Subject: Servo motor for our machining centres

Hello,

We build vertical machining centres and need an AC servo motor with a holding brake and an absolute encoder. It drives the feed screws, including the vertical one, where the head must not drop when power fails. We expect to take 8,000 a year and aim to pay about 750 euros each, delivered.

It runs from our 200 V class three-phase servo drives. We need 2.9 kW: 18.6 N m at 1,500 rpm, 45.1 N m peak and a top speed of 3,000 rpm. It must turn smoothly at creep speed, as that shows on finished surfaces. With power off it must hold 35 N m. Our brake supply is 90 V DC. The encoder must give 20 bits a turn and keep counting turns while the mains is off.

The machine side is fixed. The flange is 180 mm square with a 114.3 mm pilot and four M12 bolts on a 200 mm circle. The shaft end is 35 mm across and 76 mm long, its tip 79 mm before the mounting face, with a 10 x 8 x 60 key and an M12 end thread. The belt can pull 1,470 N sideways at the tip, and 490 N can push inward. Bearings should last 20,000 hours at rated speed.

Behind the face we have 230 mm, and above the shaft's axis 150 mm, including the motor's receptacles but not our cable plugs. One fitter lifts it with a hoist arm rated for 22 kg. Coolant gets everywhere, so we need IP67, except where the shaft comes out into our own closed belt case. Power, brake and encoder cables all leave on the same side. The power cable ends in a four-pin size 22 plug to MIL-DTL-5015.

We assume you have what motor builders usually have in house or close by: winding, machining, grinding, presswork, welding, foundries of every kind, forging, extrusion, powder metal, gear cutting, plastics and rubber, plating, painting and electronics.

Regards,
Purchasing, machine division

# The design

**What the belt and the head ask**

The side load settles the front bearing. With bearing middles 18.5 and 153 mm behind the face, 1,470 N at the tip puts 1,470 × 232 / 134.5 = 2,540 N on the front bearing and 1,070 N on the rear one. A 6209, rated about 33.2 kN, lasts (33.2 / 2.54)³ million turns, or about 25,000 hours at 1,500 rpm. A 6208 at 30.7 kN gives just under 20,000 hours, with no margin. The rear bearing is a 6206.

The front bearing also takes the 490 N, too little to shorten its life, between a shaft circlip and shoulder inside and a screwed keeper outside. The rear one slides against a wave washer, so heat can lengthen the shaft.

The 35 mm shaft end sees 1,470 × 76 = 112 N m at its collar, or 27 MPa before notch effects. The worst notch, the circlip's groove, sees about 17 × 4 = 68 MPa, against some 200 that C45 endures in rotating bending.

**Torque in a 180 mm square**

I use a 110 mm stator bore and a 44 mm stack. Peak torque then needs a mean shear at the bore of 45.1 / (2π × 0.055² × 0.044) = 54 kPa, and rated torque 22 kPa. Twelve teeth face ten poles of NdFeB magnets, with a 0.8 mm clear gap.

| Choice | Alternative | Why it loses |
|---|---|---|
| 110 mm bore, 44 mm stack | 90 mm bore | Same torque needs a 66 mm stack; 208 mm behind the face becomes 230, with nothing left |
| Twelve separate teeth | One-piece stator | The winding nozzle must work through openings about 4 mm wide |
| Two braking faces | One face | 0.28 × 1,404 N × 0.055 m = 22 N m, under the 35 asked |
| Die-cast frame | Extruded length | The bore's step and the spigot are cut from solid, on every motor |
| Optical encoder | Magnetic angle sensor | 20 bits are hard to reach beside a brake coil's stray field |

Each tooth is wound in the open with 45 turns of 1.5 mm wire, laid in grooves. Copper fills 56% of the slot (79.5 of 143 mm² a coil side). That suits the price as well, since a simple winder does it.

For creep speed, the magnets stand in two rows turned 3° apart. Twelve teeth and ten poles cog every 6°, so the rows largely cancel. At 3,000 rpm a 19 g magnet pulls outward with about 96 N; glue holds it and a glass band backs it up.

**Holding twelve loose teeth**

The segments press on each other like an arch. Each has its back rounded to a 164.09 mm circle and is stamped 0.04 mm over its twelfth, so the closed ring measures 164.24 mm and the frame's bore 164.00. The frame is shrunk on hot. I estimate 600 N m of grip at 100 °C against 45.1 needed, still to be tested. Aluminium outgrows steel by about 10 millionths a degree, so the fit lasts to near 170 °C.

Mean hoop stress stays under 0.24 / 164 × 71,000 = 104 MPa. At the two pin holes it can triple to 310 MPa, past A380's yield of about 160, so they need thicker bosses or a lighter fit, worked out before release. The fit swells the rear spigot, so that is turned 0.12 mm small.

**A brake that closes by itself**

Six springs of 234 N press an armature, a lined disc and a fixed plate together. Two faces at 55 mm mean radius hold 2 × 0.35 × 1,404 × 0.055 = 54 N m at the lining's least rated friction, and 43 N m if friction drops to 0.28. At the highest rated friction, 0.45, they grip with 70 N m, which puts about 117 MPa on the hub's keyway; its sintered grade must be chosen for that.

The 90 V coil draws 18.5 W and lifts the armature 0.2 mm. I estimate 2,000 N of pull when hot and 10% under voltage, against 1,450 N of spring force with the brake open. The disc floats on a splined hub, so both faces run free.

**Knowing the angle**

A glass code disc sits on a hub drawn onto a 1:10 cone at the shaft's end. The light source is below it and the sensor board above. The board has no hole in its middle, which keeps the receptacle's leads away from everything that turns. A ring magnet and the battery in the encoder cable are there to keep the turn count; the board's magnetic sensor, counter, memory, processor and line driver are not drawn yet.

**Coolant out, earth through**

O-rings seal both frame joints, the power receptacle and the encoder plate. Flat gaskets seal the terminal box, brake plate and encoder cover. These three bear metal on metal, which sets the gasket's squeeze at 0.2 mm and earths them.

All three receptacles face upward. The power leads are only 53 to 66 mm long and coil in their well, too short to reach the rotor.

**Pieces and processes**

At 8,000 a year, dies pay for themselves; the price aim decides for them over machining from solid.

| Pieces | Material | Process and what it asks |
|---|---|---|
| Front flange | A356 | Gravity die, as its 18 mm plate is too thick for pressure casting; turned, drilled |
| Frame, rear housing, encoder cover | A380 | Pressure die-cast with draft; frame and housing joints turned, the cover's pad milled; one slide forms the housing's wells |
| Terminal box, brake plate | A380 | Pressure die-cast; only the plate's thread is cut |
| Encoder plate | Aluminium 5052 | Stamped, tapped |
| Stator and rotor sheets | M400-50A, 0.5 mm | Stamped, bonded; 88 a stack |
| Shaft | C45 | Turned, milled, ground |
| Balance rings | Stainless 304 | Turned, bore ground |
| Bearing liners | S235 | Turned, ground, honed after shrinking in |
| Bearing keeper | DC01 | Stamped, zinc plated |
| Brake body | S235 | Forged with its coil groove at 5° draft, then machined |
| Armature, fixed plate | S235 | Blanked, ground flat |
| Friction disc | S355 | Blanked with its spline |
| Brake hub | Sintered steel | Pressed with its teeth, bore ground |
| Brake spacers | 11SMnPb30 | Turned, ground to length |
| Brake springs | Spring steel | Coiled, with closed ends |
| Tooth insulators | PBT-GF30 | Moulded |
| Slot liners | PET | Die-cut, creased hot |
| Encoder base | PPS-GF40 | Moulded, pilot turned |
| Encoder hub | 6061-T6 | Turned |
| Connection and encoder boards | FR4 | Etched |
| Gaskets | NBR | Die-cut |

Bearings, magnets, wire, linings, keys, pins, circlips, O-rings, receptacles, code disc, sensors and screws are bought.

**Putting it together**

1. Wind the segments, close the ring, solder on the connection board, varnish, and shrink on the frame.
2. Build and balance the rotor, then press it into the front bearing in the flange.
3. Slide the frame over the rotor and tighten four M8 screws from the front.
4. Bolt the finished brake into the rear housing. Lift it electrically, slide the housing on, turn the shaft until the spline enters, and tighten four M8 screws from behind.
5. Fit the encoder, plug in the leads and close the covers. Store the encoder's zero on test.

For service, the encoder comes out under a cover with four screws, without opening the motor. A new one needs its zero stored again.

**Check against the brief**

| Target | Verdict |
|---|---|
| 18.6 and 45.1 N m, 3,000 rpm, 200 V | To be tested; torque falls off above 1,500 rpm |
| Smooth at creep speed | To be tested |
| Hold 35 N m | Met: 43 N m even at 0.28 friction; how far the head drops before the brake closes must be worked out from its closing time |
| Release on 90 V DC | To be tested |
| 20 bits, turns kept | The bought sensor gives 20 bits, but the board needs its processor and line driver to send them; turn count open until its sensor and counter are on the board, and it needs a battery in the encoder cable, outside the motor, which the buyer must be asked for |
| Flange and shaft end | Met: 180 square, 114.3 pilot, M12 holes on 200; shaft 35 × 76, tip at 79, key 10 × 8 × 60, M12 thread |
| 1,470 N side, 490 N inward | Met: 68 MPa at the shaft's worst notch, 19 MPa in the keeper's screws |
| 20,000 hours | To be tested for grease; fatigue life works out at 25,000 |
| 230 mm behind, 150 mm above | Met: 208 and 134 |
| 22 kg | Met: 19.5 |
| IP67 except at the shaft | To be tested |
| Cables on one side, size 22 plug | Met: all leave upward; 22-22P, four pins |
| 8,000 a year | Not shown: dies and press tools suit it, but the time to wind 96,000 teeth must be worked out |
| 750 euros | Not costed, which must be done before release; die casting, tooth winding, stamping and the sintered hub serve it |

These weak spots stay open:

- The braked shaft can rock about 0.7° through spline, key and notch play; the buyer must say if the vertical axis allows it.
- The front bore has an oil seal's 62 mm diameter, but the circlip leaves only about 5 mm of depth, so a 9 mm seal would not seat; a sealed version needs a longer hub.
- The front bearing's liner, at least 0.08 mm tight, loosens near 108 °C; its heat at full load must be worked out, and the fit raised if too near.
- PET slot liners mean that the winding must stay below about 130 °C; if rated load heats it more, they must become aramid.

design.py (build123d, millimetres) builds the pieces and their assembly, and ends with product, the parts list, where each made piece names the folder of its shop programs. Its other words: bodies: what moves as one, the first standing still; joins: how the copies of a body hold; joints: a tree, each at 0 in the pose drawn; after: joints that move first; stops: copies that meet at the end of a range; springs: their two ends; cables: drawn only; order: each copy with the way it comes from, and how far; show: about six seconds of the product at work; stands: false if it is held, hung or bolted down; mounted: what a wall, door or bench holds; carries: the load of its use; yearly: how many are made in a year; spec: the ratings, loads, sizes and flows of such a product; drives: what moves each axis; tools: tool points with their payload; tolerances: datums, sizes and fits that matter, by piece. Part 1 of 3:

FILE: design.py
"""AC servo motor, 2.9 kW, 18.6 N m at 1500 rpm, with spring-applied brake and absolute encoder.

The shaft's axis is each coaxial piece's Z, with Y up. Places along it run rearward from the mounting face.
"""
import functools
import math

from build123d import *


# Threads, holes and fits
PITCH = {3: 0.5, 4: 0.7, 6: 1.0, 8: 1.25, 12: 1.75}
TAP_DRILL = {3: 2.5, 4: 3.3, 6: 5.0, 8: 6.8, 12: 10.2}
CLEAR = {3: 3.4, 4: 4.5, 6: 6.6, 8: 9.0}
DRILL_POINT = 140
LEAD_IN, EDGE_BREAK = 0.5, 0.3
PRESS = 0.05  # interference of the rotor's sheets and rings on the shaft
SHRINK = 0.09  # interference of the steel liners and the segments' backs in the castings
# The stator's segments bear on each other as an arch does, so their width sets the ring's size. Each is stamped SEGMENT_PLUS wider than its twelfth:
# the closed ring is 164.09 + 12 x 0.04 / pi = 164.24 in the frame's 164.00. That fit carries 600 N m at 100 C, lasts to 170 C, and swells the rear spigot and the front mouth.
SEGMENT_PLUS, SPIGOT_SWELL, MOUTH_SWELL = 0.04, 0.12, 0.03
PLAY, KEY_PLAY, HUB_KEY_PLAY = 0.04, 0.1, 0.02  # play of spigots, of punched keyways, and of the brake hub's broached one
STOCK, FLANGE_STOCK = 0.6, 1.2  # left on the castings where they are machined
DRAFT, LONG_DRAFT, CORE_DRAFT, PIN_DRAFT = 1.2, 0.6, 2.0, 1.6  # the ribs and sides lean by these

# Limits of the close fits, under and over the size as drawn, and the zones in which their axes lie
SHAFT_END_BAND, PILOT_BAND = (0, 0.01), (-0.025, 0)
FRONT_JOURNAL_BAND, REAR_JOURNAL_BAND = (-0.008, 0.003), (-0.008, 0.001)  # 45 k5 and 30 k5
FRONT_SEAT_BAND, REAR_SEAT_BAND = (-0.018, 0.004), (-0.015, 0.004)  # 90 K6 and 67 K6, for the liners
CORE_SEAT_BAND, CORE_BORE_BAND = (0, 0.011), (-0.04, 0.04)
FRONT_SPIGOT_BAND, REAR_SPIGOT_BAND, REGISTER_BAND = (-0.015, 0.015), (-0.03, 0), (0, 0.03)
LINER_ZONE, FLANGE_ZONE, HOUSING_ZONE, FRAME_ZONE = 0.015, 0.025, 0.03, 0.035

# Body: a barrel with eight ribs
SIDE = 180
AXIS_HEIGHT = SIDE / 2
BARREL_R = 87
RIB_OFFSET, RIB_W, RIB_EDGE_R, RIB_ROOT_R = 45, 18, 1.2, 1.5
TIE_OUT = 81  # the M8 tie screws lie in the ribs, this far out
TIE, TIE_WASHER, TIE_LENGTH, TIE_THREAD = 8, 2, 30, 20  # length and thread
DOWEL_D, DOWEL_SEAT, DOWEL_CLEAR, DOWEL_L, DOWEL_HOLE = 8, 7.98, 8.2, 14, 8  # the spigots centre, the dowels only clock
FRAME_FRONT, FRAME_REAR = 21, 85
SPIGOT_D, SPIGOT_L, FRONT_SPIGOT_L, SPIGOT_BORE = 164, 6.5, 14.5, 158
O_CORD, O_GROOVE_W, O_GROOVE_DEEP, O_GROOVE_AT = 1.5, 2.1, 1.15, 2
RIB_CORE_D, ROOT_CORE_D, ROOT_CORE_AT = 6.3, 5.4, (73, 48.5)

FLANGE_T, FLANGE_CORNER_R, BLEND_R = 18, 30, 2.8
PILOT_D, PILOT_H, PILOT_INSIDE_R = 114.3, 3.2, 51.5
MOUNT_PCD, MOUNT_D = 200, 13.5
SPOT_FACE_D, SPOT_FACE_DEEP = 25, 1  # seats for ISO 7089 M12 washers, behind the plate
SPOT_FACE_RIM = 280  # the angle over which a seat's rim is broken; the rest runs out in the barrel's blend
JACK, JACK_AT, JACK_MOUTH = 6, (82, -61), 7  # tapped right through, to jack the motor off its machine
RELIEF_R, RELIEF_DEEP = (61, 77.5), 0.7
NOTCH_W, NOTCH_FLOOR_W, NOTCH_DEEP = 19.5, 18.5, 10.5
HUB_FACE, HUB_R, HUB_MOUTH_R, HUB_MOUTH_DEEP = -1, 37, 33.5, 3
SEAL_BORE = 62
RECESS_FLOOR, RECESS_RIB_W = 6, 12
FLANGE_WEB, FLANGE_RIB_T, FLANGE_RIB_TOP, FRONT_BOSS_R, STUB_CORE_D = 6, 4, 17, 50.5, 11

# Rear housing
CONE_FROM, CONE_TO, CONE_END_R, CONE_EDGE_R, END_EDGE_R = 131, 167, 80.5, 2, 0.6
REAR_FACE, REAR_FACE_R, REAR_WALL = 172, 74, 4.5
PLATE_T, LUG_T, TAB_W = 5, 14, 61
DUCT_END = 165
FIN_PITCH, FIN_LEVELS, FIN_TIP, FIN_ROOT, FIN_HIGH = 6.9, range(-7, 5), 2.2, 5, 13
FIN_END, TOP_FIN_SHORT, FIN_TIP_R, FIN_END_R = 168.5, 5, 1, 0.4
SCALLOP_R = 10.3
ROOM_R, ROOM_END_R, REAR_BOSS_R, SHAFT_HOLE = 80.8, 75.5, 39, 24
BOX_W, BOX_TOP, BOX_END = 46, 101, 160
WELL_W, WELL_FLOOR, LEAD_WAY, EARTH_AT, WELL_BOSS_R = 36, 85, (26, 94, 115), (-6, 119.5), 3
BRAKE_WELL, BASE_CORE, BASE_CORE_AT = (24, 20), (40, 5), 130
DUCT_CORE, DUCT_CORE_AT = (11, 16), (-45.5, 77.5)

# Receptacles, plates and gaskets
GASKET_T, GASKET_GAP = 1.0, 0.8  # free and squeezed
POWER_AT, POWER_TOP = 107, 134
POWER_FLANGE, POWER_FLANGE_T, POWER_HOLES, POWER_THREAD_D, POWER_PITCH = 41.3, 2.6, 31.75, 34.9, 1.41  # MIL-DTL-5015 shell size 22, 1 3/8-18 UNEF
POWER_BODY_D, POWER_BODY_L, POWER_PINS, POWER_CRIMPS = 31.8, 7, 11, 8
TERMINAL_BOX, TERMINAL_BOX_H, TERMINAL_BORE, EARTHING_RIM = 44, 11.4, 32.5, 1.1
POWER_O_RING, ENCODER_O_RING = 33, 21  # bores; they lie in counterbores
COVER_PLATE_T, PLATE_SCREW_L = 3, 17
BRAKE_PLATE, BRAKE_PLATE_AT, BRAKE_SCREW_W, BRAKE_SCREWS_OFF, BRAKE_SOCKET_OFF = (44, 30.5), 144.5, 34.5, 2, -3.5
BRAKE_SOCKET = (12.5, 7.5, 10, 0.75)  # barrel, its height, panel thread and pitch
ENCODER_PLATE, ENCODER_SCREW_W = (54, 27.5), 44.5
ENCODER_SOCKET, SHELL_TAG = (19, 16, 16, 1.0), (6.5, 2)
SMALL_WASHER = 1

# Keyed headers: width, depth, height, wall, and how far the plug stands out
POWER_HEADER, POWER_HEADER_AT, POWER_HEADER_PITCH = (25, 10, 12, 2, 11), 61.5, 7.5
BRAKE_HEADER, BRAKE_HEADER_PITCH = (7.4, 7, 5.8, 0.7, 3), 2.5
ENCODER_HEADER, ENCODER_HEADER_AT, ENCODER_HEADER_PITCH = (12, 5, 4.2, 0.6, 2.2), -12, 1.25
LED_HEADER, LED_HEADER_AT, LED_HEADER_PITCH = (4, 4.2, 2.9, 0.4, 2), (-2, -28), 1

# Encoder cover
OVERALL_REAR, COVER_PAD_W, COVER_PAD_TOP = 208, 55.5, 40
COVER_R, COVER_WALL, COVER_RIM_R, COVER_RIM_T, COVER_LUG_R = 37.5, 3, 40, 5.5, 5.5
COVER_SCREWS, COVER_CHANNEL_W, COVER_WAY = (78, 38), 38, 19

# Labels: length, height, start, and angle from the top
SIDE_LABEL, TOP_LABEL, LABEL_T = (41, 19.5, 34, 92), (41, 28, 36, 0), 0.1

# Shaft: end 35 x 76 with a DIN 6885 key and an M12 end tap
SHAFT_D, SHAFT_TIP, COLLAR_AT, COLLAR_D, COLLAR_R = 35, -79, -3, 44.8, 1.2
KEY, KEYWAY_DEEP, KEY_ANGLE = (10, 8, 60), 5, -35
END_TAP, END_TAP_DEEP = 12, 25
SHOULDER_D, CORE_SEAT_D, MID_D, HUB_SEAT_D, NECK_D, TAIL_D, STUB_D = 54, 48, 45, 40, 36, 20, 10
HUB_SEAT_END, STUB_FROM, STUB_END, STUB_THREAD = 137, 174, 181.5, 9
STUB_TAPER, CLOCK_PIN, CLOCK_PIN_AT, CLOCK_SEAT, CLOCK_CLEAR, CLOCK_HOLE = 1 / 10, (2, 6), 7.5, 1.99, 2.05, 3  # the cone centres the encoder's hub, the pin clocks it
CORE_KEY, HUB_KEY, INNER_KEYWAY_DEEP, KEYWAY_R = (8, 7, 40), (8, 7, 18), 4, 0.4
TIGHT, SNUG = 0.01, 0.03  # k5 bearing seats; P9 keyways and pressed contacts

# Bearings: bore, outside, width
FRONT_BEARING, FRONT_BEARING_AT = (45, 85, 19), 9  # 6209
REAR_BEARING, REAR_BEARING_AT = (30, 62, 16), 145  # 6206
LINER_WALL, LINER_LIP, LINER_LIP_BORE = 2.5, 1.2, 50
WAVE_WASHER = (52.3, 61.6, 0.7, 2.8)  # bore, outside, sheet, working height
KEEPER_T, KEEPER_BORE, KEEPER_D, KEEPER_SCREW_R, KEEPER_EAR_R = 3, 76, 95, 49.5, 4.7
KEEPER_NIP = 0.2  # the front bearing, up to 0.12 under its width, stands out of its boss, so that the keeper clamps it
CIRCLIP = {45: (42.5, 4.7, 6.7), 40: (37.5, 4.4, 6.0)}  # DIN 471: groove, width, lug
CIRCLIP_T, CIRCLIP_SLOT = 1.75, 1.85

# Stator: twelve teeth, each with 45 turns of 1.5 mm wire, 1.61 over the enamel
SHEET, LAYERS, STACK_AT = 0.5, 88, 36
TEETH, STATOR_BORE = 12, 110
STATOR_PIN, STATOR_PIN_SEAT, STATOR_PINS_AT, BACK_GROOVE_DEEP = (6, 8), 5.98, (47, 69), 3.6  # two pins clock the stator in the frame
TOOTH_W, TIP_W, SLOT_FROM, SLOT_TO, SLOT_CORNER_R = 16, 24.5, 56.5, 72, 0.5
TONGUE_AT, TONGUE_R = 78.2, 1.3
PEGS, PEG_HOLE, PEG_L = (64, 75), 2.5, 3
LINER_T, LINER_OVER, LINER_LEG, FLAP_GAP = 0.25, 2.5, 6.4, 0.1
CAP_T, CAP_EDGE_R, CAP_OUT_R, GUIDE_H, GUIDE_T, GUIDE_W, GUIDE_GAP = 4, 1.5, 78.3, 14.5, 2, 33, 8
WIRE, ENAMELLED, LAYER_TURNS, COIL_ENDS = 1.5, 1.61, (9, 8, 9, 8, 7, 4), (4, 69.3)
RING_BOARD, RING_BOARD_T = (111, 155), 2.0
PHASE_PIN, PHASE_HOLE, COIL_HOLE, PLUG_CONTACT = 2.5, 2.8, 1.8, 3.4

# Rotor: ten poles in two rows, half a cogging period apart
POLES, CORE_FLAT_R, CORE_R, ROW_SKEW = 10, 48.8, 52, 3
MAGNET_W, MAGNET_T, MAGNET_EDGE, BAND_T = 28, 5, 2.2, 0.4
CORE_HOLES, CORE_HOLE_R, CORE_HOLE_D = 5, 36, 8
BALANCE_D, BALANCE_T = 88, 4

# Brake: 6 x 234 N on two linings at a mean radius of 55 mm hold 54 N m at their least friction of 0.35, and still 43 N m at 0.28.
# Hot and 10% under its voltage, the coil pulls 2000 N across the gap. Spline, key and notches let the braked shaft rock 0.7 degrees.
BRAKE_D, BRAKE_BORE, BRAKE_BACK, BRAKE_BODY_T, BRAKE_TURN = 148, 82, 161, 30, -7
BRAKE_PCD, BRAKE_BOLT, BRAKE_THREAD, BRAKE_PAD_D, BRAKE_PILOT_L = 135, 6, 10, 14, 3
BRAKE_BOLT_PATTERN = (45, 135, 225, 325)  # uneven, so that the brake fits only with its header under the well
COIL_GROOVE, COIL_GROOVE_DEEP, FORGE_DRAFT, BRAKE_LEAD_HOLE, BRAKE_LEAD_AT = (47.5, 61.5), 24, 5, 5, 143
WRAP_T, WRAP_PLAY, RESIN_T, SLEEVE_T, SLEEVE_L, HEADER_POCKET = 0.5, 0.3, 0.8, 0.5, 7, 10
AIR_GAP, ARMATURE_T, DISC_T, FIXED_PLATE_T, PLATE_BORE = 0.2, 7.8, 7, 5.8, 78
SPACER_D, SPACER_BORE, SPACER_PLAY, SPACER_EDGE, SPACER_THREAD = 10, 6.2, 0.2, 0.3, 11
SPRINGS, SPRING_D, SPRING_WIRE, SPRING_COILS, SPRING_FREE, SPRING_FITTED, SPRING_POCKET = 6, 9.5, 1.8, 7, 27, 20, 10
LINING_R, CARRIER_T, DISC_LEAD = (48.5, 61.5), 3, 0.6
SPLINE_TEETH, SPLINE_R, SPLINE_TOOTH, SPLINE_PLAY = 24, (32.5, 35.5), (5.4, 3.2), 0.15
BRAKE_HUB_AT, BRAKE_HUB_L, HUB_LEAD, PUNCH_FLAT = 111, 20, (0.6, 2.5), 0.2

# Encoder
BASE_R, BASE_T, BASE_FEET, BASE_WALL_R, BASE_WALL_H, BASE_SCREW_R = 32.5, 2, 1, 25.2, 12.5, 29
BASE_DRAFT, BASE_ROOT_R, POST_FOOT_D, POST_BLEND_R, PILOT_ROOT_R = 1, 1, 5.9, 1.2, 0.4
BASE_PILOT_L, BASE_PILOT_STOCK = 3.4, 0.3
POST_R, POST_D, POST_HOLE, POST_CORE, BOARD_AT = 28, 5.4, (1.95, 5.5), (2.8, 8), 188
BASE_SCREW_ANGLES, DOWEL_POST_ANGLES, DOWEL_POST_D = (100, 210, 330), (15, 145), 3  # uneven, so that base and board fit one way only
BOARD_D, BOARD_T, BOARD_HOLE, BOARD_DOWEL = 63, 1.6, 2.4, 2
CODE_DISC, CODE_DISC_AT, TRACK_R, CENTRING_PLAY = (14, 44, 1), 183, 17, 0.1
ENCODER_HUB_D, ENCODER_FLANGE_D, ENCODER_FLANGE_T, ENCODER_HUB_FROM, ENCODER_HUB_TOP = 20, 22, 2, 175, 186
HUB_SCREW_SEAT, HUB_SCREW_WELL, HUB_WEB = 184, 8.2, 2  # the screw's head stays 1.8 under the closed board
TURN_MAGNET, LED_D, LED_H, SENSOR = (14, 20, 1.5), 4.7, 5.5, (8, 8, 3)
LUG_L, PALM_T, SEAL_WASHER, EARTH_WASHER = 11, 1, (6.7, 11, 1), (4.3, 8, 0.5)

# What follows from these
STACK = SHEET * LAYERS
STACK_END = STACK_AT + STACK
FRONT_BEARING_END = FRONT_BEARING_AT + FRONT_BEARING[2]
FRONT_BOSS_END = FRONT_BEARING_END - KEEPER_NIP
JACK_REAR_MOUTH = JACK + 2 * (SPOT_FACE_DEEP + EDGE_BREAK)  # it reaches below the washer's seat beside it
REAR_BEARING_END = REAR_BEARING_AT + REAR_BEARING[2]
FRONT_BEARING_MIDDLE, REAR_BEARING_MIDDLE = FRONT_BEARING_AT + FRONT_BEARING[2] / 2, REAR_BEARING_AT + REAR_BEARING[2] / 2
SPIGOT_LANDS = O_GROOVE_AT / 2, O_GROOVE_AT + O_GROOVE_W + LEAD_IN
REAR_SEAT_END = REAR_BEARING_END + WAVE_WASHER[3] + LINER_LIP
FRONT_SEAT_D, REAR_SEAT_D = FRONT_BEARING[1] + 2 * LINER_WALL, REAR_BEARING[1] + 2 * LINER_WALL
FRONT_LINER_BORE, REAR_LINER_BORE = FRONT_BEARING[1] + TIGHT, REAR_BEARING[1] + 2 * TIGHT
BRAKE_FACE = BRAKE_BACK - BRAKE_BODY_T
ARMATURE_AT = BRAKE_FACE - AIR_GAP - ARMATURE_T
DISC_AT = ARMATURE_AT - DISC_T
LINING_T = (DISC_T - CARRIER_T) / 2
POCKET_FLOOR = BRAKE_D / 2 - BRAKE_HEADER[1]
RING_BOARD_AT = STACK_END + GUIDE_H
COVER_AT = REAR_FACE + GASKET_GAP
LED_AT = REAR_FACE + BASE_FEET + BASE_T
ENCODER_PLATE_AT = OVERALL_REAR - ENCODER_PLATE[1] / 2
POWER_SEAT = BOX_TOP + TERMINAL_BOX_H


def polar(radius, angle):
    return radius * math.cos(math.radians(angle)), radius * math.sin(math.radians(angle))


def slope(length, angle):
    return length * math.tan(math.radians(angle))


def pinwheel(x, y):
    return [(x, y), (-y, x), (-x, -y), (y, -x)]


def corners(width, length):
    return [(i * width / 2, j * length / 2) for i, j in ((-1, -1), (1, -1), (1, 1), (-1, 1))]


FRONT_TIES, REAR_TIES = pinwheel(TIE_OUT, RIB_OFFSET), pinwheel(TIE_OUT, -RIB_OFFSET)
FRONT_ROOTS, REAR_ROOTS = pinwheel(*ROOT_CORE_AT), pinwheel(ROOT_CORE_AT[0], -ROOT_CORE_AT[1])
FRONT_DOWEL, REAR_DOWEL = REAR_TIES[1], FRONT_TIES[1]
MOUNT_HOLES = pinwheel(*polar(MOUNT_PCD / 2, 45))
KEEPER_ANGLES = (30, 150, 270)
KEEPER_SCREWS = [polar(KEEPER_SCREW_R, a) for a in KEEPER_ANGLES]
BRAKE_BOLT_ANGLES = [BRAKE_TURN + a for a in BRAKE_BOLT_PATTERN]
BRAKE_BOLTS = [polar(BRAKE_PCD / 2, a) for a in BRAKE_BOLT_ANGLES]
SPACERS = [polar(BRAKE_PCD / 2, BRAKE_TURN + 30 + 120 * k) for k in range(3)]
SPRING_SEATS = [polar(BRAKE_PCD / 2, BRAKE_TURN + 360 / SPRINGS * k) for k in range(SPRINGS)]
BASE_SCREWS = [polar(BASE_SCREW_R, a) for a in BASE_SCREW_ANGLES]
DOWEL_POSTS = [polar(BASE_SCREW_R, a) for a in DOWEL_POST_ANGLES]
POSTS = [polar(POST_R, 55 + 120 * k) for k in range(3)]
POWER_SCREWS = corners(POWER_HOLES, POWER_HOLES)
BRAKE_PLATE_SCREWS = [(u, v - BRAKE_SCREWS_OFF) for u, v in corners(BRAKE_SCREW_W, PLATE_SCREW_L)]
ENCODER_PLATE_SCREWS = corners(ENCODER_SCREW_W, PLATE_SCREW_L)
POWER_THREAD, PLATE_THREAD, COVER_THREAD, KEEPER_THREAD, EARTH_THREAD = 6.5, 7, 6.8, 10.5, 7
ON_Z = (Align.CENTER, Align.CENTER, Align.MIN)


def level(z):
    return Plane.XY.offset(z)


def on_top(y, z):
    """A plane that looks up, y above the axis and z behind the mounting face. Its Y points to the shaft's tip."""
    return Plane((0, y, z), x_dir=(1, 0, 0), z_dir=(0, 1, 0))


def half_section(*points):
    """An outline of (radius, z), to revolve about Z."""
    with BuildSketch(Plane.XZ) as outline:
        Polygon(*points, align=None)
    return outline.sketch


def sleeve(bore, outside, start, end, chamfer_in=0.0, chamfer_out=0.0):
    """The half section of a ring with chamfered edges."""
    a, b, i, o = bore / 2, outside / 2, chamfer_in, chamfer_out
    points = [(a + i, start), (b - o, start), (b, start + o), (b, end - o), (b - o, end), (a + i, end), (a, end - i), (a, start + i)]
    return half_section(*dict.fromkeys(points))


def rounded(width, length, radius):
    with BuildSketch() as outline:
        RectangleRounded(width, length, radius)
    return outline.sketch


def drilled_depth(size, thread):
    return thread + 3 * PITCH[size]


@functools.cache
def blind_hole(d, depth, size=None, thread=0):
    """A drilled hole from z = 0 downward, with the drill's point and, if it is tapped, its thread."""
    mouth = [(size / 2, 0), (size / 2, -thread), (d / 2, -thread)] if size else [(d / 2, 0)]
    with BuildPart() as hole:
        revolve(half_section((0, 0), *mouth, (d / 2, -depth), (0, -depth - slope(d / 2, 90 - DRILL_POINT / 2))), Axis.Z)
    return hole.part


def tapped_hole(size, thread):
    return blind_hole(TAP_DRILL[size], drilled_depth(size, thread), size, thread)


def holes(tool, places, face, from_front=False):
    """Copies of a hole at these places on the level z = face."""
    return [Location((x, y, face), (180 * from_front, 0, 0)) * tool for x, y in places]


def top_holes(tool, places, y, z):
    return [on_top(y, z).location * Pos(u, v) * tool for u, v in places]


def cores(d, places, start, end):
    """Tapered holes that the die's pins leave, d across at z = start."""
    with BuildPart() as pin:
        Cone(d / 2, d / 2 - slope(abs(end - start), PIN_DRAFT), abs(end - start), align=ON_Z)
    return holes(pin.part, places, start, from_front=end < start)


def barrel_radius(z):
    """The frame's outside, with its draft."""
    return BARREL_R - slope(z - FRAME_FRONT + STOCK, LONG_DRAFT)


def rib_outline(places):
    """Ribs round these tie places, from the barrel out to the flange's edge."""
    with BuildSketch() as ribs:
        for x, y in places:
            angle = math.degrees(math.atan2(y, x))
            turn = 90 * round(angle / 90)
            with Locations(Rot(0, 0, turn) * Pos(SIDE / 2, math.copysign(RIB_OFFSET, angle - turn))):
                RectangleRounded(2 * RIB_W, RIB_W, RIB_EDGE_R, align=(Align.MAX, Align.CENTER))
    return ribs.sketch


def body_outline():
    with BuildSketch() as body:
        Circle(BARREL_R)
        add(rib_outline(FRONT_TIES + REAR_TIES))
        fillet([v for v in body.vertices() if abs(math.hypot(v.X, v.Y) - BARREL_R) < 0.01 and abs(v.Y) > 1], RIB_ROOT_R)
    return body.sketch


def spigot_waste(root, length, swell=0.0):
    """What is turned off round a spigot that starts at z = root, with its O-ring groove and lead-in."""
    r, floor, groove, end = (SPIGOT_D - PLAY - swell) / 2, (SPIGOT_D - PLAY) / 2 - O_GROOVE_DEEP, root + O_GROOVE_AT, root + length
    return half_section((SIDE, root), (r, root), (r, groove), (floor, groove), (floor, groove + O_GROOVE_W), (r, groove + O_GROOVE_W),
                        (r, end - 1), (r - LEAD_IN, end), (FRONT_BOSS_R + 10, end), (FRONT_BOSS_R + 10, end + 2), (SIDE, end + 2))


# ---------------------------------------------------------------- castings

def blended_wall(half, foot):
    """The half section of a wall that rises from the flange's back with a blend."""
    top = FRAME_FRONT + FLANGE_STOCK
    with BuildSketch(Plane.XZ) as wall:
        Polygon((0, -FLANGE_STOCK), (foot, -FLANGE_STOCK), (foot, FLANGE_T), (half, FLANGE_T), (half - slope(top - FLANGE_T, DRAFT), top), (0, top), align=None)
        fillet([v for v in wall.vertices() if abs(v.X - half) < 0.001], BLEND_R)
    return wall.sketch


def flange_recess():
    """Three pockets round the hub, with a rib between each two."""
    with BuildPart() as recess:
        with BuildSketch(level(HUB_FACE)) as mouth:
            Circle(PILOT_INSIDE_R - 0.3)
            Circle(HUB_R, mode=Mode.SUBTRACT)
            with PolarLocations(HUB_R, 3, KEEPER_ANGLES[0]):
                Rectangle(HUB_R, RECESS_RIB_W, mode=Mode.SUBTRACT)
            fillet(mouth.vertices(), 3)
        extrude(amount=RECESS_FLOOR - HUB_FACE, taper=3 * CORE_DRAFT)
        fillet(recess.edges().group_by(Axis.Z)[-1], 1.5)
    return recess.part


@functools.cache
def flange_casting():
    front, joint, spigot_end, boss_end = -FLANGE_STOCK, FRAME_FRONT + FLANGE_STOCK, FRAME_FRONT + FRONT_SPIGOT_L + FLANGE_STOCK, FRONT_BOSS_END + FLANGE_STOCK
    pilot, spigot, seat = PILOT_D / 2 + FLANGE_STOCK, SPIGOT_D / 2 + FLANGE_STOCK, FRONT_SEAT_D / 2 - FLANGE_STOCK
    with BuildPart() as plate:
        extrude(level(FLANGE_T) * rounded(SIDE, SIDE, FLANGE_CORNER_R), joint - FLANGE_T + 1, taper=DRAFT)
        extrude(level(FLANGE_T) * rounded(SIDE, SIDE, FLANGE_CORNER_R), FLANGE_T - front + 1, dir=(0, 0, -1), taper=DRAFT)
    with BuildPart() as flange:
        # The plate, and the stubs of the barrel and its ribs behind it
        revolve(blended_wall(BARREL_R, SIDE), Axis.Z)
        rib = blended_wall(RIB_W / 2, RIB_W)
        for k, place in enumerate(pinwheel(RIB_OFFSET, 0)):
            for turn in (0, 180):
                extrude(Location(place, 90 * k + turn) * rib, SIDE / 2 + 1, both=True)
        add(plate.part, mode=Mode.INTERSECT)
        revolve(half_section((0, joint), (spigot + slope(FRONT_SPIGOT_L, CORE_DRAFT), joint), (spigot, spigot_end), (0, spigot_end)), Axis.Z)
        # Pilot, relief and the ribbed recess round the hub
        revolve(half_section((0, -PILOT_H), (pilot - 0.2, -PILOT_H), (pilot, front), (0, front)), Axis.Z)
        revolve(half_section((RELIEF_R[0] - 0.2, front), (RELIEF_R[1] + 0.2, front), (RELIEF_R[1], RELIEF_DEEP), (RELIEF_R[0], RELIEF_DEEP)), Axis.Z, mode=Mode.SUBTRACT)
        revolve(half_section((0, -PILOT_H), (PILOT_INSIDE_R, -PILOT_H), (PILOT_INSIDE_R - 0.3, HUB_FACE), (0, HUB_FACE)), Axis.Z, mode=Mode.SUBTRACT)
        add(flange_recess(), mode=Mode.SUBTRACT)
        # Notches for the tie screws
        with BuildSketch(level(NOTCH_DEEP)):
            for k, place in enumerate(FRONT_TIES):
                with Locations(Location(place, 90 * k) * Pos(NOTCH_W / 2, 0)):
                    SlotCenterToCenter(NOTCH_W, NOTCH_FLOOR_W)
        extrude(amount=NOTCH_DEEP - front, dir=(0, 0, -1), taper=-CORE_DRAFT, mode=Mode.SUBTRACT)
        # The hollow back, with the bearing boss, its ribs and three screw bosses
        revolve(half_section((0, FLANGE_WEB + 4), (FRONT_BOSS_R + 1, FLANGE_WEB + 4), (FRONT_BOSS_R + 6, FLANGE_WEB), (SPIGOT_BORE / 2 - 2.2, FLANGE_WEB), (SPIGOT_BORE / 2 - 1, FLANGE_WEB + 1.2),
                             (SPIGOT_BORE / 2, spigot_end), (0, spigot_end)), Axis.Z, mode=Mode.SUBTRACT)
        with BuildSketch(level(FLANGE_WEB)):
            Circle(FRONT_BOSS_R)
            with Locations(KEEPER_SCREWS):
                Circle(KEEPER_EAR_R + 0.8)
        extrude(amount=boss_end - FLANGE_WEB, taper=CORE_DRAFT)
        with BuildSketch(level(FLANGE_WEB - 1)):
            with PolarLocations((FRONT_BOSS_R + SPIGOT_BORE / 2) / 2, 6):
                Rectangle(SPIGOT_BORE / 2 - FRONT_BOSS_R + 4, FLANGE_RIB_T + 1)
        extrude(amount=FLANGE_RIB_TOP - FLANGE_WEB + 1, taper=CORE_DRAFT)
        # Cored bore for the oil seal and the bearing
        revolve(half_section((0, HUB_FACE), (HUB_MOUTH_R, HUB_FACE), (SEAL_BORE / 2 - FLANGE_STOCK, HUB_FACE + HUB_MOUTH_DEEP + 1.4), (SEAL_BORE / 2 - FLANGE_STOCK - 0.4, FRONT_BEARING_AT + FLANGE_STOCK),
                             (seat - 0.7, FRONT_BEARING_AT + FLANGE_STOCK), (seat + 0.1, boss_end), (0, boss_end)), Axis.Z, mode=Mode.SUBTRACT)
        # The solid stubs are cored from behind
        add(cores(STUB_CORE_D, [t for t in REAR_TIES if t != FRONT_DOWEL], joint, FLANGE_WEB), mode=Mode.SUBTRACT)
        add(cores(DOWEL_D - 2, [FRONT_DOWEL], joint, FRAME_FRONT - DOWEL_HOLE + 1), mode=Mode.SUBTRACT)
        # Cored leads of the mounting holes
        with Locations([(x, y, front) for x, y in MOUNT_HOLES]):
            Cone(MOUNT_D / 2 - 1.1, MOUNT_D / 2 - 1.9, FLANGE_T - front, align=ON_Z, mode=Mode.SUBTRACT)
    return flange.part


def mounting_hole():
    """A bolt's hole with the washer's seat behind it, their edges broken. X points away from the shaft."""
    r, rim, floor = MOUNT_D / 2, SPOT_FACE_D / 2, FLANGE_T - SPOT_FACE_DEEP
    with BuildPart() as hole:
        revolve(half_section((0, 0), (r + EDGE_BREAK, 0), (r, EDGE_BREAK), (r, floor - EDGE_BREAK), (r + EDGE_BREAK, floor), (rim, floor), (rim, FRAME_FRONT), (0, FRAME_FRONT)), Axis.Z)
        revolve(Rot(0, 0, -SPOT_FACE_RIM / 2) * half_section((rim, FLANGE_T - EDGE_BREAK), (rim + EDGE_BREAK, FLANGE_T), (rim, FLANGE_T)), Axis.Z, SPOT_FACE_RIM)
    return hole.part


def make_front_flange():
    seat, end, bolt_way = FRONT_SEAT_D / 2, FRONT_BOSS_END, mounting_hole()
    with BuildPart() as flange:
        add(flange_casting())
        # Mounting face and pilot
        revolve(half_section((SIDE, 0), (PILOT_D / 2, 0), (PILOT_D / 2, LEAD_IN - PILOT_H), (PILOT_D / 2 - LEAD_IN - 1, -PILOT_H - 1), (SIDE, -PILOT_H - 1)), Axis.Z, mode=Mode.SUBTRACT)
        chamfer(flange.faces().filter_by(Plane.XY).filter_by_position(Axis.Z, -0.01, 0.01).sort_by(SortBy.AREA)[-1].outer_wire().edges(), EDGE_BREAK)
        revolve(spigot_waste(FRAME_FRONT, FRONT_SPIGOT_L, -MOUTH_SWELL), Axis.Z, mode=Mode.SUBTRACT)
        # Seal bore, bearing seat and the boss's end
        revolve(half_section((0, HUB_FACE), (SEAL_BORE / 2, HUB_FACE), (SEAL_BORE / 2, FRONT_BEARING_AT), (seat, FRONT_BEARING_AT), (seat, end - LEAD_IN), (seat + LEAD_IN, end),
                             (FRONT_BOSS_R + 10, end), (FRONT_BOSS_R + 10, end + 2), (0, end + 2)), Axis.Z, mode=Mode.SUBTRACT)
        with PolarLocations(MOUNT_PCD / 2, len(MOUNT_HOLES), 45):
            add(bolt_way, mode=Mode.SUBTRACT)
        with Locations(FRONT_TIES):
            Hole(CLEAR[TIE] / 2)
        with Locations(pinwheel(*JACK_AT)):
            Hole(JACK / 2)
            Cone(JACK_MOUTH / 2, 0, JACK_MOUTH / 2, align=ON_Z, mode=Mode.SUBTRACT)
            with Locations((0, 0, FLANGE_T - JACK_REAR_MOUTH / 2)):
                Cone(0, JACK_REAR_MOUTH / 2 + LEAD_IN, JACK_REAR_MOUTH / 2 + LEAD_IN, align=ON_Z, mode=Mode.SUBTRACT)
        add(holes(tapped_hole(4, KEEPER_THREAD), KEEPER_SCREWS, end), mode=Mode.SUBTRACT)
        add(holes(blind_hole(DOWEL_CLEAR, DOWEL_HOLE), [FRONT_DOWEL], FRAME_FRONT), mode=Mode.SUBTRACT)
    return flange.part


@functools.cache
def frame_casting():
    front, joint, end = FRAME_FRONT - STOCK, FRAME_REAR + STOCK, FRAME_REAR + SPIGOT_L + STOCK
    bore, spigot, middle = SPIGOT_D / 2 - STOCK / 2, SPIGOT_D / 2 + STOCK, (FRAME_FRONT + FRAME_REAR) / 2
    with BuildPart() as frame:
        extrude(level(front) * body_outline(), joint - front, taper=LONG_DRAFT)
        revolve(half_section((0, joint), (spigot + 0.3, joint), (spigot, end), (0, end)), Axis.Z)
        revolve(half_section((0, front), (bore, front), (bore - slope(STACK_END - front, 1.2), STACK_END - STOCK), (SPIGOT_BORE / 2 - 0.3, STACK_END - STOCK), (SPIGOT_BORE / 2 - 0.9, end), (0, end)), Axis.Z, mode=Mode.SUBTRACT)
        # Pins from both ends meet in each rib and at its root
        for face in (front, joint):
            add(cores(RIB_CORE_D, FRONT_TIES + REAR_TIES, face, middle), mode=Mode.SUBTRACT)
            add(cores(ROOT_CORE_D, FRONT_ROOTS + REAR_ROOTS, face, middle), mode=Mode.SUBTRACT)
    return frame.part


def make_frame():
    """Drawn as turned, before it is shrunk on. The stator then swells its rear spigot to the housing's fit."""
    r, end = SPIGOT_D / 2, FRAME_REAR + SPIGOT_L
    with BuildPart() as frame:
        add(frame_casting())
        # Front face, and the bore for flange and stator down to its shoulder
        revolve(half_section((SIDE, FRAME_FRONT), (r + LEAD_IN, FRAME_FRONT), (r, FRAME_FRONT + 1.2), (r, STACK_END), (SPIGOT_BORE / 2, STACK_END),
                             (SPIGOT_BORE / 2, end + 1), (0, end + 1), (0, FRAME_FRONT - 1), (SIDE, FRAME_FRONT - 1)), Axis.Z, mode=Mode.SUBTRACT)
        revolve(spigot_waste(FRAME_REAR, SPIGOT_L, SPIGOT_SWELL), Axis.Z, mode=Mode.SUBTRACT)
        add(holes(tapped_hole(TIE, TIE_THREAD), FRONT_TIES, FRAME_FRONT, from_front=True), mode=Mode.SUBTRACT)
        add(holes(tapped_hole(TIE, TIE_THREAD), REAR_TIES, FRAME_REAR), mode=Mode.SUBTRACT)
        add(holes(blind_hole(DOWEL_SEAT, DOWEL_HOLE), [FRONT_DOWEL], FRAME_FRONT, from_front=True), mode=Mode.SUBTRACT)
        add(holes(blind_hole(DOWEL_SEAT, DOWEL_HOLE), [REAR_DOWEL], FRAME_REAR), mode=Mode.SUBTRACT)
        with BuildSketch(*[on_top(0, z) for z in STATOR_PINS_AT]):
            Circle(STATOR_PIN_SEAT / 2)
        extrude(amount=-SIDE, mode=Mode.SUBTRACT)
    return frame.part


def fin():
    """A blade with a round tip and end. Its tip starts at the origin and points to -X."""
    with BuildPart() as blade:
        with BuildSketch() as outline:
            Polygon((FIN_HIGH, FIN_ROOT / 2), (0, FIN_TIP / 2), (0, -FIN_TIP / 2), (FIN_HIGH, -FIN_ROOT / 2), align=None)
            fillet(outline.vertices().group_by(Axis.X)[0], FIN_TIP_R)
        extrude(amount=FIN_END - CONE_FROM, taper=0.8)
        fillet(blade.edges().group_by(Axis.Z)[-1], FIN_END_R)
    return blade.part


def fin_place(k):
    """The tips continue the barrel. The top fin ends sooner."""
    y = k * FIN_PITCH
    return Pos(-math.sqrt((BARREL_R - 0.7) ** 2 - (abs(y) + FIN_TIP / 2) ** 2), y, CONE_FROM - TOP_FIN_SHORT * (k == FIN_LEVELS[-1]))


def barrel_rib(outline, end, draft):
    """A rib or block on the rear housing, with the edges of its end rounded."""
    with BuildPart() as rib:
        extrude(level(FRAME_REAR - STOCK) * outline, end - FRAME_REAR + STOCK, taper=draft)
        fillet(rib.edges().group_by(Axis.Z)[-1], END_EDGE_R)
    return rib.part


@functools.cache
def housing_room():
    """The hollow of the rear housing, as cast."""
    front, step, floor = FRAME_REAR - STOCK, FRAME_REAR + SPIGOT_L + 0.5, REAR_FACE - REAR_WALL
    seat, boss_end = REAR_SEAT_D / 2 - STOCK, REAR_BEARING_AT - STOCK
    with BuildPart() as room:
        revolve(half_section((0, front), (SPIGOT_D / 2 - 0.4, front), (SPIGOT_D / 2 - 0.8, step - STOCK), (ROOM_R, step - STOCK), (ROOM_R - 1, CONE_FROM), (ROOM_END_R, floor - 3), (ROOM_END_R - 3.5, floor),
                             (REAR_BOSS_R + 2, floor), (REAR_BOSS_R + 0.8, floor - 1.2), (REAR_BOSS_R, boss_end), (seat + 0.2, boss_end), (seat - 0.6, REAR_SEAT_END - STOCK),
                             (SHAFT_HOLE / 2 - STOCK, REAR_SEAT_END - STOCK), (SHAFT_HOLE / 2 - STOCK - 0.4, REAR_FACE + STOCK), (0, REAR_FACE + STOCK)), Axis.Z)
        # The wall bulges inward under each scallop
        with Locations([(x, y, step + 1) for x, y in REAR_TIES]):
            Cone(SCALLOP_R + 3.2, SCALLOP_R + 5, CONE_TO - step - 1, align=ON_Z, mode=Mode.SUBTRACT)
        # Stepped pads that carry and centre the brake
        with Locations([(x, y, BRAKE_BACK - STOCK) for x, y in BRAKE_BOLTS]):
            Cone(BRAKE_PAD_D / 2, BRAKE_PAD_D / 2 + 0.5, floor - BRAKE_BACK + 1, align=ON_Z, mode=Mode.SUBTRACT)
        with BuildSketch(level(floor)):
            with Locations([Location(polar(BRAKE_D / 2 - 1.2, a), a) for a in BRAKE_BOLT_ANGLES]):
                Rectangle(BRAKE_PAD_D / 2, BRAKE_PAD_D / 2, align=(Align.MIN, Align.CENTER))
        extrude(amount=floor - BRAKE_BACK + BRAKE_PILOT_L, dir=(0, 0, -1), taper=2 * CORE_DRAFT, mode=Mode.SUBTRACT)
        # Bosses for the encoder cover's screws
        with Locations([(x, y, BRAKE_BACK + 0.3) for x, y in corners(*COVER_SCREWS)]):
            Cone(4.6, 5, floor - BRAKE_BACK, align=ON_Z, mode=Mode.SUBTRACT)
        add(cores(BRAKE_BOLT, BRAKE_BOLTS, BRAKE_BACK - STOCK, REAR_FACE + STOCK))
    return room.part


def housing_pins():
    """The cored holes in the joint face."""
    front = FRAME_REAR - STOCK
    return (cores(CLEAR[TIE] - STOCK, REAR_TIES, front, FRAME_REAR + LUG_T) + cores(DOWEL_D - STOCK, [REAR_DOWEL], front, FRAME_REAR + DOWEL_HOLE)
            + cores(ROOT_CORE_D, REAR_ROOTS + FRONT_ROOTS[1:2], front, FRAME_REAR + LUG_T - 3.5))


def well_outline(length, screws):
    """A well that leaves a boss in the corner for each screw."""
    with BuildSketch() as well:
        Rectangle(WELL_W, length)
        for u, v in screws:
            with Locations((u + math.copysign(5 - WELL_BOSS_R, u), v + math.copysign(5 - WELL_BOSS_R, v))):
                Rectangle(10, 10, mode=Mode.SUBTRACT)
        fillet(well.vertices(), 1.2)
    return well.sketch


@functools.cache
def housing_wells():
    """The wells in the terminal base, which a slide forms from above."""
    top, (way_w, way_from, way_to) = BOX_TOP + 2, LEAD_WAY
    with BuildPart() as wells:
        extrude(on_top(top, POWER_AT) * well_outline(WELL_W, POWER_SCREWS), top - WELL_FLOOR, dir=(0, -1, 0), taper=CORE_DRAFT)
        with BuildSketch(on_top(WELL_FLOOR, (way_from + way_to) / 2)):
            RectangleRounded(way_w, way_to - way_from, 8)
        extrude(amount=10, dir=(0, -1, 0), taper=2 * CORE_DRAFT)
        with BuildSketch(on_top(top, BASE_CORE_AT)):
            SlotOverall(*BASE_CORE)
        extrude(amount=top - WELL_FLOOR + 1, dir=(0, -1, 0), taper=CORE_DRAFT)
        extrude(on_top(top, BRAKE_PLATE_AT) * well_outline(BRAKE_WELL[1], BRAKE_PLATE_SCREWS), top - BRAKE_D / 2 + 1, dir=(0, -1, 0), taper=CORE_DRAFT)
    return wells.part


@functools.cache
def housing_outside():
    front, knee = FRAME_REAR - STOCK, BARREL_R - slope(CONE_FROM - FRAME_REAR, LONG_DRAFT)
    with BuildPart() as housing:
        revolve(half_section((0, front), (BARREL_R, front), (knee, CONE_FROM), (CONE_END_R, CONE_TO), (REAR_FACE_R - 0.7, REAR_FACE + STOCK), (0, REAR_FACE + STOCK)), Axis.Z)
        fillet(housing.edges().filter_by_position(Axis.Z, CONE_TO, CONE_TO).filter_by(GeomType.CIRCLE), CONE_EDGE_R)
        # The long rib, blended into the barrel and the cone
        add(barrel_rib(rib_outline([REAR_DOWEL]), DUCT_END, LONG_DRAFT))
        fillet([e for e in housing.edges(Select.LAST) if e.geom_type in (GeomType.BSPLINE, GeomType.HYPERBOLA) and e.length > RIB_W], RIB_ROOT_R)
        # Lugs for the tie screws, thin ears on the other ribs, and tabs between them
        extrude(level(front) * rib_outline(REAR_TIES), LUG_T + STOCK, taper=DRAFT)
        extrude(level(front) * rib_outline([t for t in FRONT_TIES if t != REAR_DOWEL]), PLATE_T + STOCK, taper=2 * DRAFT)
        with BuildSketch(level(front)):
            with PolarLocations(SIDE / 2, 3, 180, 270):
                RectangleRounded(RIB_W, TAB_W, RIB_EDGE_R, align=(Align.MAX, Align.CENTER))
        extrude(amount=PLATE_T + STOCK, taper=2 * DRAFT)
        # The terminal base
        add(barrel_rib(Pos(0, BOX_TOP + STOCK + 0.6 - RIB_W) * rounded(BOX_W + 0.6, 2 * RIB_W, RIB_EDGE_R), BOX_END, LONG_DRAFT))
        # Fins
        blade = fin()
        with Locations([Rot(0, 0, turn) * fin_place(k) for turn in (0, 180) for k in FIN_LEVELS]):
            add(blade)
        # Scallops for the screws' heads and the key
        with Locations([(x, y, FRAME_REAR + LUG_T) for x, y in REAR_TIES]):
            Cone(SCALLOP_R - 0.6, SCALLOP_R + 2, REAR_FACE - FRAME_REAR, align=ON_Z, mode=Mode.SUBTRACT)
        # The long rib is hollow from its end
        with BuildSketch(level(DUCT_END)):
            with Locations(DUCT_CORE_AT):
                RectangleRounded(*DUCT_CORE, 4)
        extrude(amount=DUCT_END - FRAME_REAR - DOWEL_HOLE - 4, dir=(0, 0, -1), taper=1.3, mode=Mode.SUBTRACT)
    return housing.part


@functools.cache
def housing_casting():
    with BuildPart() as housing:
        add(housing_outside())
        add([housing_room(), housing_wells(), *housing_pins()], mode=Mode.SUBTRACT)
    return housing.part


def make_rear_housing():
    r, step, seat, pilot = SPIGOT_D / 2, FRAME_REAR + SPIGOT_L + 0.5, REAR_SEAT_D / 2, BRAKE_D / 2 + 0.1
    with BuildPart() as housing:
        add(housing_casting())
        # Joint face and register, brake seat, bearing seat and rear face
        revolve(half_section((SIDE, FRAME_REAR), (r + LEAD_IN, FRAME_REAR), (r, FRAME_REAR + 1.2), (r, step), (0, step), (0, FRAME_REAR - 1), (SIDE, FRAME_REAR - 1)), Axis.Z, mode=Mode.SUBTRACT)
        revolve(sleeve(BRAKE_PCD - BRAKE_PAD_D - 2, 2 * pilot, step, BRAKE_BACK), Axis.Z, mode=Mode.SUBTRACT)
        revolve(half_section((0, step), (REAR_BOSS_R + 1, step), (REAR_BOSS_R + 1, REAR_BEARING_AT), (seat + LEAD_IN, REAR_BEARING_AT), (seat, REAR_BEARING_AT + LEAD_IN), (seat, REAR_SEAT_END),
                             (SHAFT_HOLE / 2, REAR_SEAT_END), (SHAFT_HOLE / 2, REAR_FACE), (SIDE, REAR_FACE), (SIDE, REAR_FACE + 1), (0, REAR_FACE + 1)), Axis.Z, mode=Mode.SUBTRACT)
        with BuildSketch(on_top(BOX_TOP, POWER_AT)):
            Rectangle(SIDE, SIDE)
        extrude(amount=5, mode=Mode.SUBTRACT)
        with Locations([(x, y, FRAME_REAR) for x, y in REAR_TIES]):
            Cylinder(CLEAR[TIE] / 2, LUG_T, align=ON_Z, mode=Mode.SUBTRACT)
        with Locations([(x, y, BRAKE_BACK) for x, y in BRAKE_BOLTS]):
            Cylinder(CLEAR[BRAKE_BOLT] / 2, REAR_FACE - BRAKE_BACK, align=ON_Z, mode=Mode.SUBTRACT)
        add(holes(blind_hole(DOWEL_CLEAR, DOWEL_HOLE), [REAR_DOWEL], FRAME_REAR, from_front=True), mode=Mode.SUBTRACT)
        add(holes(tapped_hole(4, COVER_THREAD), corners(*COVER_SCREWS), REAR_FACE), mode=Mode.SUBTRACT)
        with Locations([(x, y, REAR_SEAT_END) for x, y in BASE_SCREWS]):
            Cylinder(3 / 2, REAR_FACE - REAR_SEAT_END, align=ON_Z, mode=Mode.SUBTRACT)  # M3
        add(top_holes(tapped_hole(3, POWER_THREAD), POWER_SCREWS, BOX_TOP, POWER_AT), mode=Mode.SUBTRACT)
        add(top_holes(tapped_hole(3, PLATE_THREAD), BRAKE_PLATE_SCREWS, BOX_TOP, BRAKE_PLATE_AT), mode=Mode.SUBTRACT)
        add(top_holes(tapped_hole(4, EARTH_THREAD), [(EARTH_AT[0], 0)], WELL_FLOOR, EARTH_AT[1]), mode=Mode.SUBTRACT)  # earth screw
    return housing.part


def cover_outline(radius, pad_w, pad_top, edge_r):
    with BuildSketch() as outline:
        Circle(radius)
        Rectangle(pad_w, pad_top, align=(Align.CENTER, Align.MIN))
        fillet([v for v in outline.vertices() if v.Y > 1], edge_r)
    return outline.sketch


def cover_rim_ring():
    return cover_outline(COVER_RIM_R, COVER_PAD_W + 4, COVER_PAD_TOP + 2.5, 2)

def cover_rim_outline():
    with BuildSketch() as rim:
        add(cover_rim_ring())
        with Locations(corners(*COVER_SCREWS)):
            Circle(COVER_LUG_R)
        fillet([v for v in rim.vertices() if any(abs(math.dist((v.X, v.Y), c) - COVER_LUG_R) < 0.01 for c in corners(*COVER_SCREWS)) and abs(math.hypot(v.X, v.Y) - COVER_RIM_R) < 0.01], 1.5)
    return rim.sketch


def cover_room_outline():
    return cover_outline(COVER_R - COVER_WALL + 0.3, COVER_CHANNEL_W, COVER_PAD_TOP - COVER_WALL + 0.5, 2)


@functools.cache
def cover_casting():
    high = OVERALL_REAR - COVER_AT
    with BuildPart() as cover:
        extrude(cover_rim_outline(), COVER_RIM_T, taper=2 * DRAFT)
        extrude(cover_outline(COVER_R, COVER_PAD_W + 0.8, COVER_PAD_TOP + 1, 1), high, taper=0.9)
        extrude(cover_room_outline(), high - COVER_WALL, taper=1.8, mode=Mode.SUBTRACT)
        fillet(cover.edges().filter_by_position(Axis.Z, high - COVER_WALL - 0.01, high - COVER_WALL + 0.01), 0.8)
        # Feet under the lugs bear on the housing and set the gasket's squeeze
        with BuildSketch():
            with Locations(corners(*COVER_SCREWS)):
                Circle(COVER_LUG_R - 0.3)
            Circle(COVER_RIM_R + 0.2, mode=Mode.SUBTRACT)
        extrude(amount=GASKET_GAP, dir=(0, 0, -1), taper=2 * CORE_DRAFT)
        with Locations([(x, y, -GASKET_GAP) for x, y in corners(*COVER_SCREWS)]):
            Cone(CLEAR[4] / 2, CLEAR[4] / 2 + 0.35, COVER_RIM_T + GASKET_GAP, align=ON_Z, mode=Mode.SUBTRACT)
    return cover.part


def make_encoder_cover():
    pad = on_top(COVER_PAD_TOP, ENCODER_PLATE_AT - COVER_AT)
    with BuildPart() as cover:
        add(cover_casting())
        with BuildSketch(pad):
            Rectangle(COVER_PAD_W + 4, ENCODER_PLATE[1] + 2)
        extrude(amount=2, mode=Mode.SUBTRACT)
        with BuildSketch(pad):
            Circle(COVER_WAY / 2)
        extrude(amount=-2 * COVER_WALL, mode=Mode.SUBTRACT)
        with BuildSketch(pad):
            Circle(ENCODER_O_RING / 2 + O_CORD)
        extrude(amount=-O_GROOVE_DEEP, mode=Mode.SUBTRACT)
        add(top_holes(tapped_hole(3, PLATE_THREAD), ENCODER_PLATE_SCREWS, COVER_PAD_TOP, ENCODER_PLATE_AT - COVER_AT), mode=Mode.SUBTRACT)
    return cover.part


def make_terminal_box():
    """Its bare rim bears on the housing, which earths it and sets the gasket's squeeze."""
    recess, counterbore = TERMINAL_BOX - 2 * EARTHING_RIM, POWER_O_RING / 2 + O_CORD
    with BuildPart() as box:
        extrude(rounded(TERMINAL_BOX, TERMINAL_BOX, 1.5), TERMINAL_BOX_H, taper=1.5)
        extrude(rounded(recess, recess, 1), GASKET_GAP, taper=2 * CORE_DRAFT, mode=Mode.SUBTRACT)
        Cone(TERMINAL_BORE / 2 + 0.55, TERMINAL_BORE / 2, TERMINAL_BOX_H, align=ON_Z, mode=Mode.SUBTRACT)
        with Locations((0, 0, TERMINAL_BOX_H - O_GROOVE_DEEP)):
            Cone(counterbore, counterbore + 0.1, O_GROOVE_DEEP, align=ON_Z, mode=Mode.SUBTRACT)
        with Locations(POWER_SCREWS):
            Cone(CLEAR[3] / 2, CLEAR[3] / 2 + 0.55, TERMINAL_BOX_H, align=ON_Z, mode=Mode.SUBTRACT)
    return box.part


# ---------------------------------------------------------------- plates and gaskets

def pierced_plate(outline, thickness, screws, screw_d, opening):
    with BuildPart() as plate:
        with BuildSketch():
            add(outline)
            add(opening, mode=Mode.SUBTRACT)
            with Locations(screws):
                Circle(screw_d / 2, mode=Mode.SUBTRACT)
        extrude(amount=thickness)
    return plate.part


@functools.cache
def brake_plate_casting():
    recess = [size - 2 * EARTHING_RIM for size in BRAKE_PLATE]
    with BuildPart() as plate:
        extrude(level(-GASKET_GAP) * rounded(*BRAKE_PLATE, 1.5), GASKET_GAP + COVER_PLATE_T, taper=2 * DRAFT)
        extrude(level(-GASKET_GAP) * rounded(*recess, 1), GASKET_GAP, taper=2 * CORE_DRAFT, mode=Mode.SUBTRACT)
        with Locations(BRAKE_PLATE_SCREWS):
            Cone(CLEAR[3] / 2, CLEAR[3] / 2 + 0.25, COVER_PLATE_T, align=ON_Z, mode=Mode.SUBTRACT)
        with Locations((0, -BRAKE_SOCKET_OFF)):
            Cone(BRAKE_SOCKET[2] / 2 - 1, BRAKE_SOCKET[2] / 2 - 0.75, COVER_PLATE_T, align=ON_Z, mode=Mode.SUBTRACT)
    return plate.part


def make_brake_plate():
    """Its bare rim bears on the housing, which earths it with its receptacle and sets the gasket's squeeze."""
    with BuildPart() as plate:
        add(brake_plate_casting())
        with Locations((0, -BRAKE_SOCKET_OFF)):
            Hole(BRAKE_SOCKET[2] / 2)
    return plate.part


def make_encoder_plate():
    return pierced_plate(RectangleRounded(*ENCODER_PLATE, 1.5), COVER_PLATE_T, ENCODER_PLATE_SCREWS, CLEAR[3], Circle(ENCODER_SOCKET[2] / 2))


def make_box_gasket():
    return pierced_plate(RectangleRounded(POWER_FLANGE, POWER_FLANGE, 1.5), GASKET_T, POWER_SCREWS, CLEAR[3], Circle(TERMINAL_BORE / 2))


def make_brake_plate_gasket():
    """It lies inside the plate's rim."""
    outline = [size - 2 * EARTHING_RIM - 0.5 for size in BRAKE_PLATE]
    return pierced_plate(RectangleRounded(*outline, 1.5), GASKET_T, BRAKE_PLATE_SCREWS, CLEAR[3], RectangleRounded(*BRAKE_WELL, 4))


def make_cover_gasket():
    """It lies between the cover's four feet."""
    with BuildPart() as gasket:
        with BuildSketch():
            add(cover_rim_ring())
            add(cover_room_outline(), mode=Mode.SUBTRACT)
        extrude(amount=GASKET_T)
    return gasket.part


# ---------------------------------------------------------------- shaft

def stub_radius(z):
    """The cone that carries the encoder's hub."""
    return (STUB_D - STUB_TAPER * (z - STUB_FROM)) / 2


def shaft_outline():
    """(radius, z) from the tip to the encoder's stub, without the circlip grooves."""
    front, rear, core = FRONT_BEARING[0] + TIGHT, REAR_BEARING[0] + TIGHT, CORE_SEAT_D
    lands = [(SHAFT_D, SHAFT_TIP, COLLAR_AT), (COLLAR_D, COLLAR_AT, FRONT_BEARING_AT - 1.5), (front, FRONT_BEARING_AT - 0.5, FRONT_BEARING_END), (SHOULDER_D, FRONT_BEARING_END, STACK_AT - BALANCE_T),
             (core, STACK_AT - BALANCE_T, STACK_END + BALANCE_T + 1), (MID_D, STACK_END + BALANCE_T + 1, BRAKE_HUB_AT), (HUB_SEAT_D - PLAY, BRAKE_HUB_AT, HUB_SEAT_END),
             (NECK_D, HUB_SEAT_END, REAR_BEARING_AT), (rear, REAR_BEARING_AT, REAR_BEARING_END + 1), (TAIL_D, REAR_BEARING_END + 1, STUB_FROM)]
    points = []
    for (before, *_), (d, start, end), (after, *_) in zip([(0,)] + lands, lands, lands[1:] + [(0,)]):
        points += [(d / 2 - LEAD_IN, start), (d / 2, start + LEAD_IN)] if d > before + 1 else [(d / 2, start)]
        points += [(d / 2, end - LEAD_IN), (d / 2 - LEAD_IN, end)] if d > after + 1 else [(d / 2, end)]
    return points + [(stub_radius(z), z) for z in (STUB_FROM, STUB_END - LEAD_IN)] + [(stub_radius(STUB_END) - LEAD_IN, STUB_END)]


CIRCLIP_GROOVES = [(FRONT_BEARING[0], FRONT_BEARING_AT - CIRCLIP_SLOT), (HUB_SEAT_D, BRAKE_HUB_AT + BRAKE_HUB_L)]
# Keyways: width, depth under the crown, diameter there, from, to. The first runs out at the tip.
KEYWAYS = [(KEY[0] - SNUG, KEYWAY_DEEP, SHAFT_D, SHAFT_TIP - KEY[0], SHAFT_TIP + KEY[2] + KEY[0] / 2),
           (CORE_KEY[0] - SNUG, INNER_KEYWAY_DEEP, CORE_SEAT_D, STACK_AT + (STACK - CORE_KEY[2]) / 2, STACK_AT + (STACK + CORE_KEY[2]) / 2),
           (HUB_KEY[0] - SNUG, INNER_KEYWAY_DEEP, HUB_SEAT_D, BRAKE_HUB_AT + (BRAKE_HUB_L - HUB_KEY[2]) / 2, BRAKE_HUB_AT + (BRAKE_HUB_L + HUB_KEY[2]) / 2)]


def make_shaft():
    with BuildPart() as shaft:
        revolve(half_section((0, SHAFT_TIP), *shaft_outline(), (0, STUB_END)), Axis.Z)
        fillet(shaft.edges().filter_by_position(Axis.Z, COLLAR_AT, COLLAR_AT).filter_by(GeomType.CIRCLE).sort_by(SortBy.RADIUS)[0], COLLAR_R)
        for d, start in CIRCLIP_GROOVES:
            revolve(sleeve(CIRCLIP[d][0], d + 1, start, start + CIRCLIP_SLOT), Axis.Z, mode=Mode.SUBTRACT)
        for width, deep, d, start, end in KEYWAYS:
            with BuildSketch(on_top(d / 2 - deep, (start + end) / 2)):
                SlotOverall(end - start, width, rotation=90)
            extrude(amount=deep, mode=Mode.SUBTRACT)
        add(holes(tapped_hole(END_TAP, END_TAP_DEEP), [(0, 0)], SHAFT_TIP, from_front=True), mode=Mode.SUBTRACT)
        add(holes(tapped_hole(4, STUB_THREAD), [(0, 0)], STUB_END), mode=Mode.SUBTRACT)
        add(holes(blind_hole(CLOCK_SEAT, CLOCK_HOLE + 1), [(0, CLOCK_PIN_AT)], STUB_FROM), mode=Mode.SUBTRACT)
    return shaft.part


# ---------------------------------------------------------------- bearing seats
# Shrinking closes the liners' bores, most at the bosses' roots. Each bore is sized last: it is honed in its casting, to 85 H6 in front and 62 G6 behind.

def make_front_liner():
    return ring(FRONT_LINER_BORE, FRONT_SEAT_D + SHRINK, FRONT_BOSS_END - FRONT_BEARING_AT, LEAD_IN, LEAD_IN)
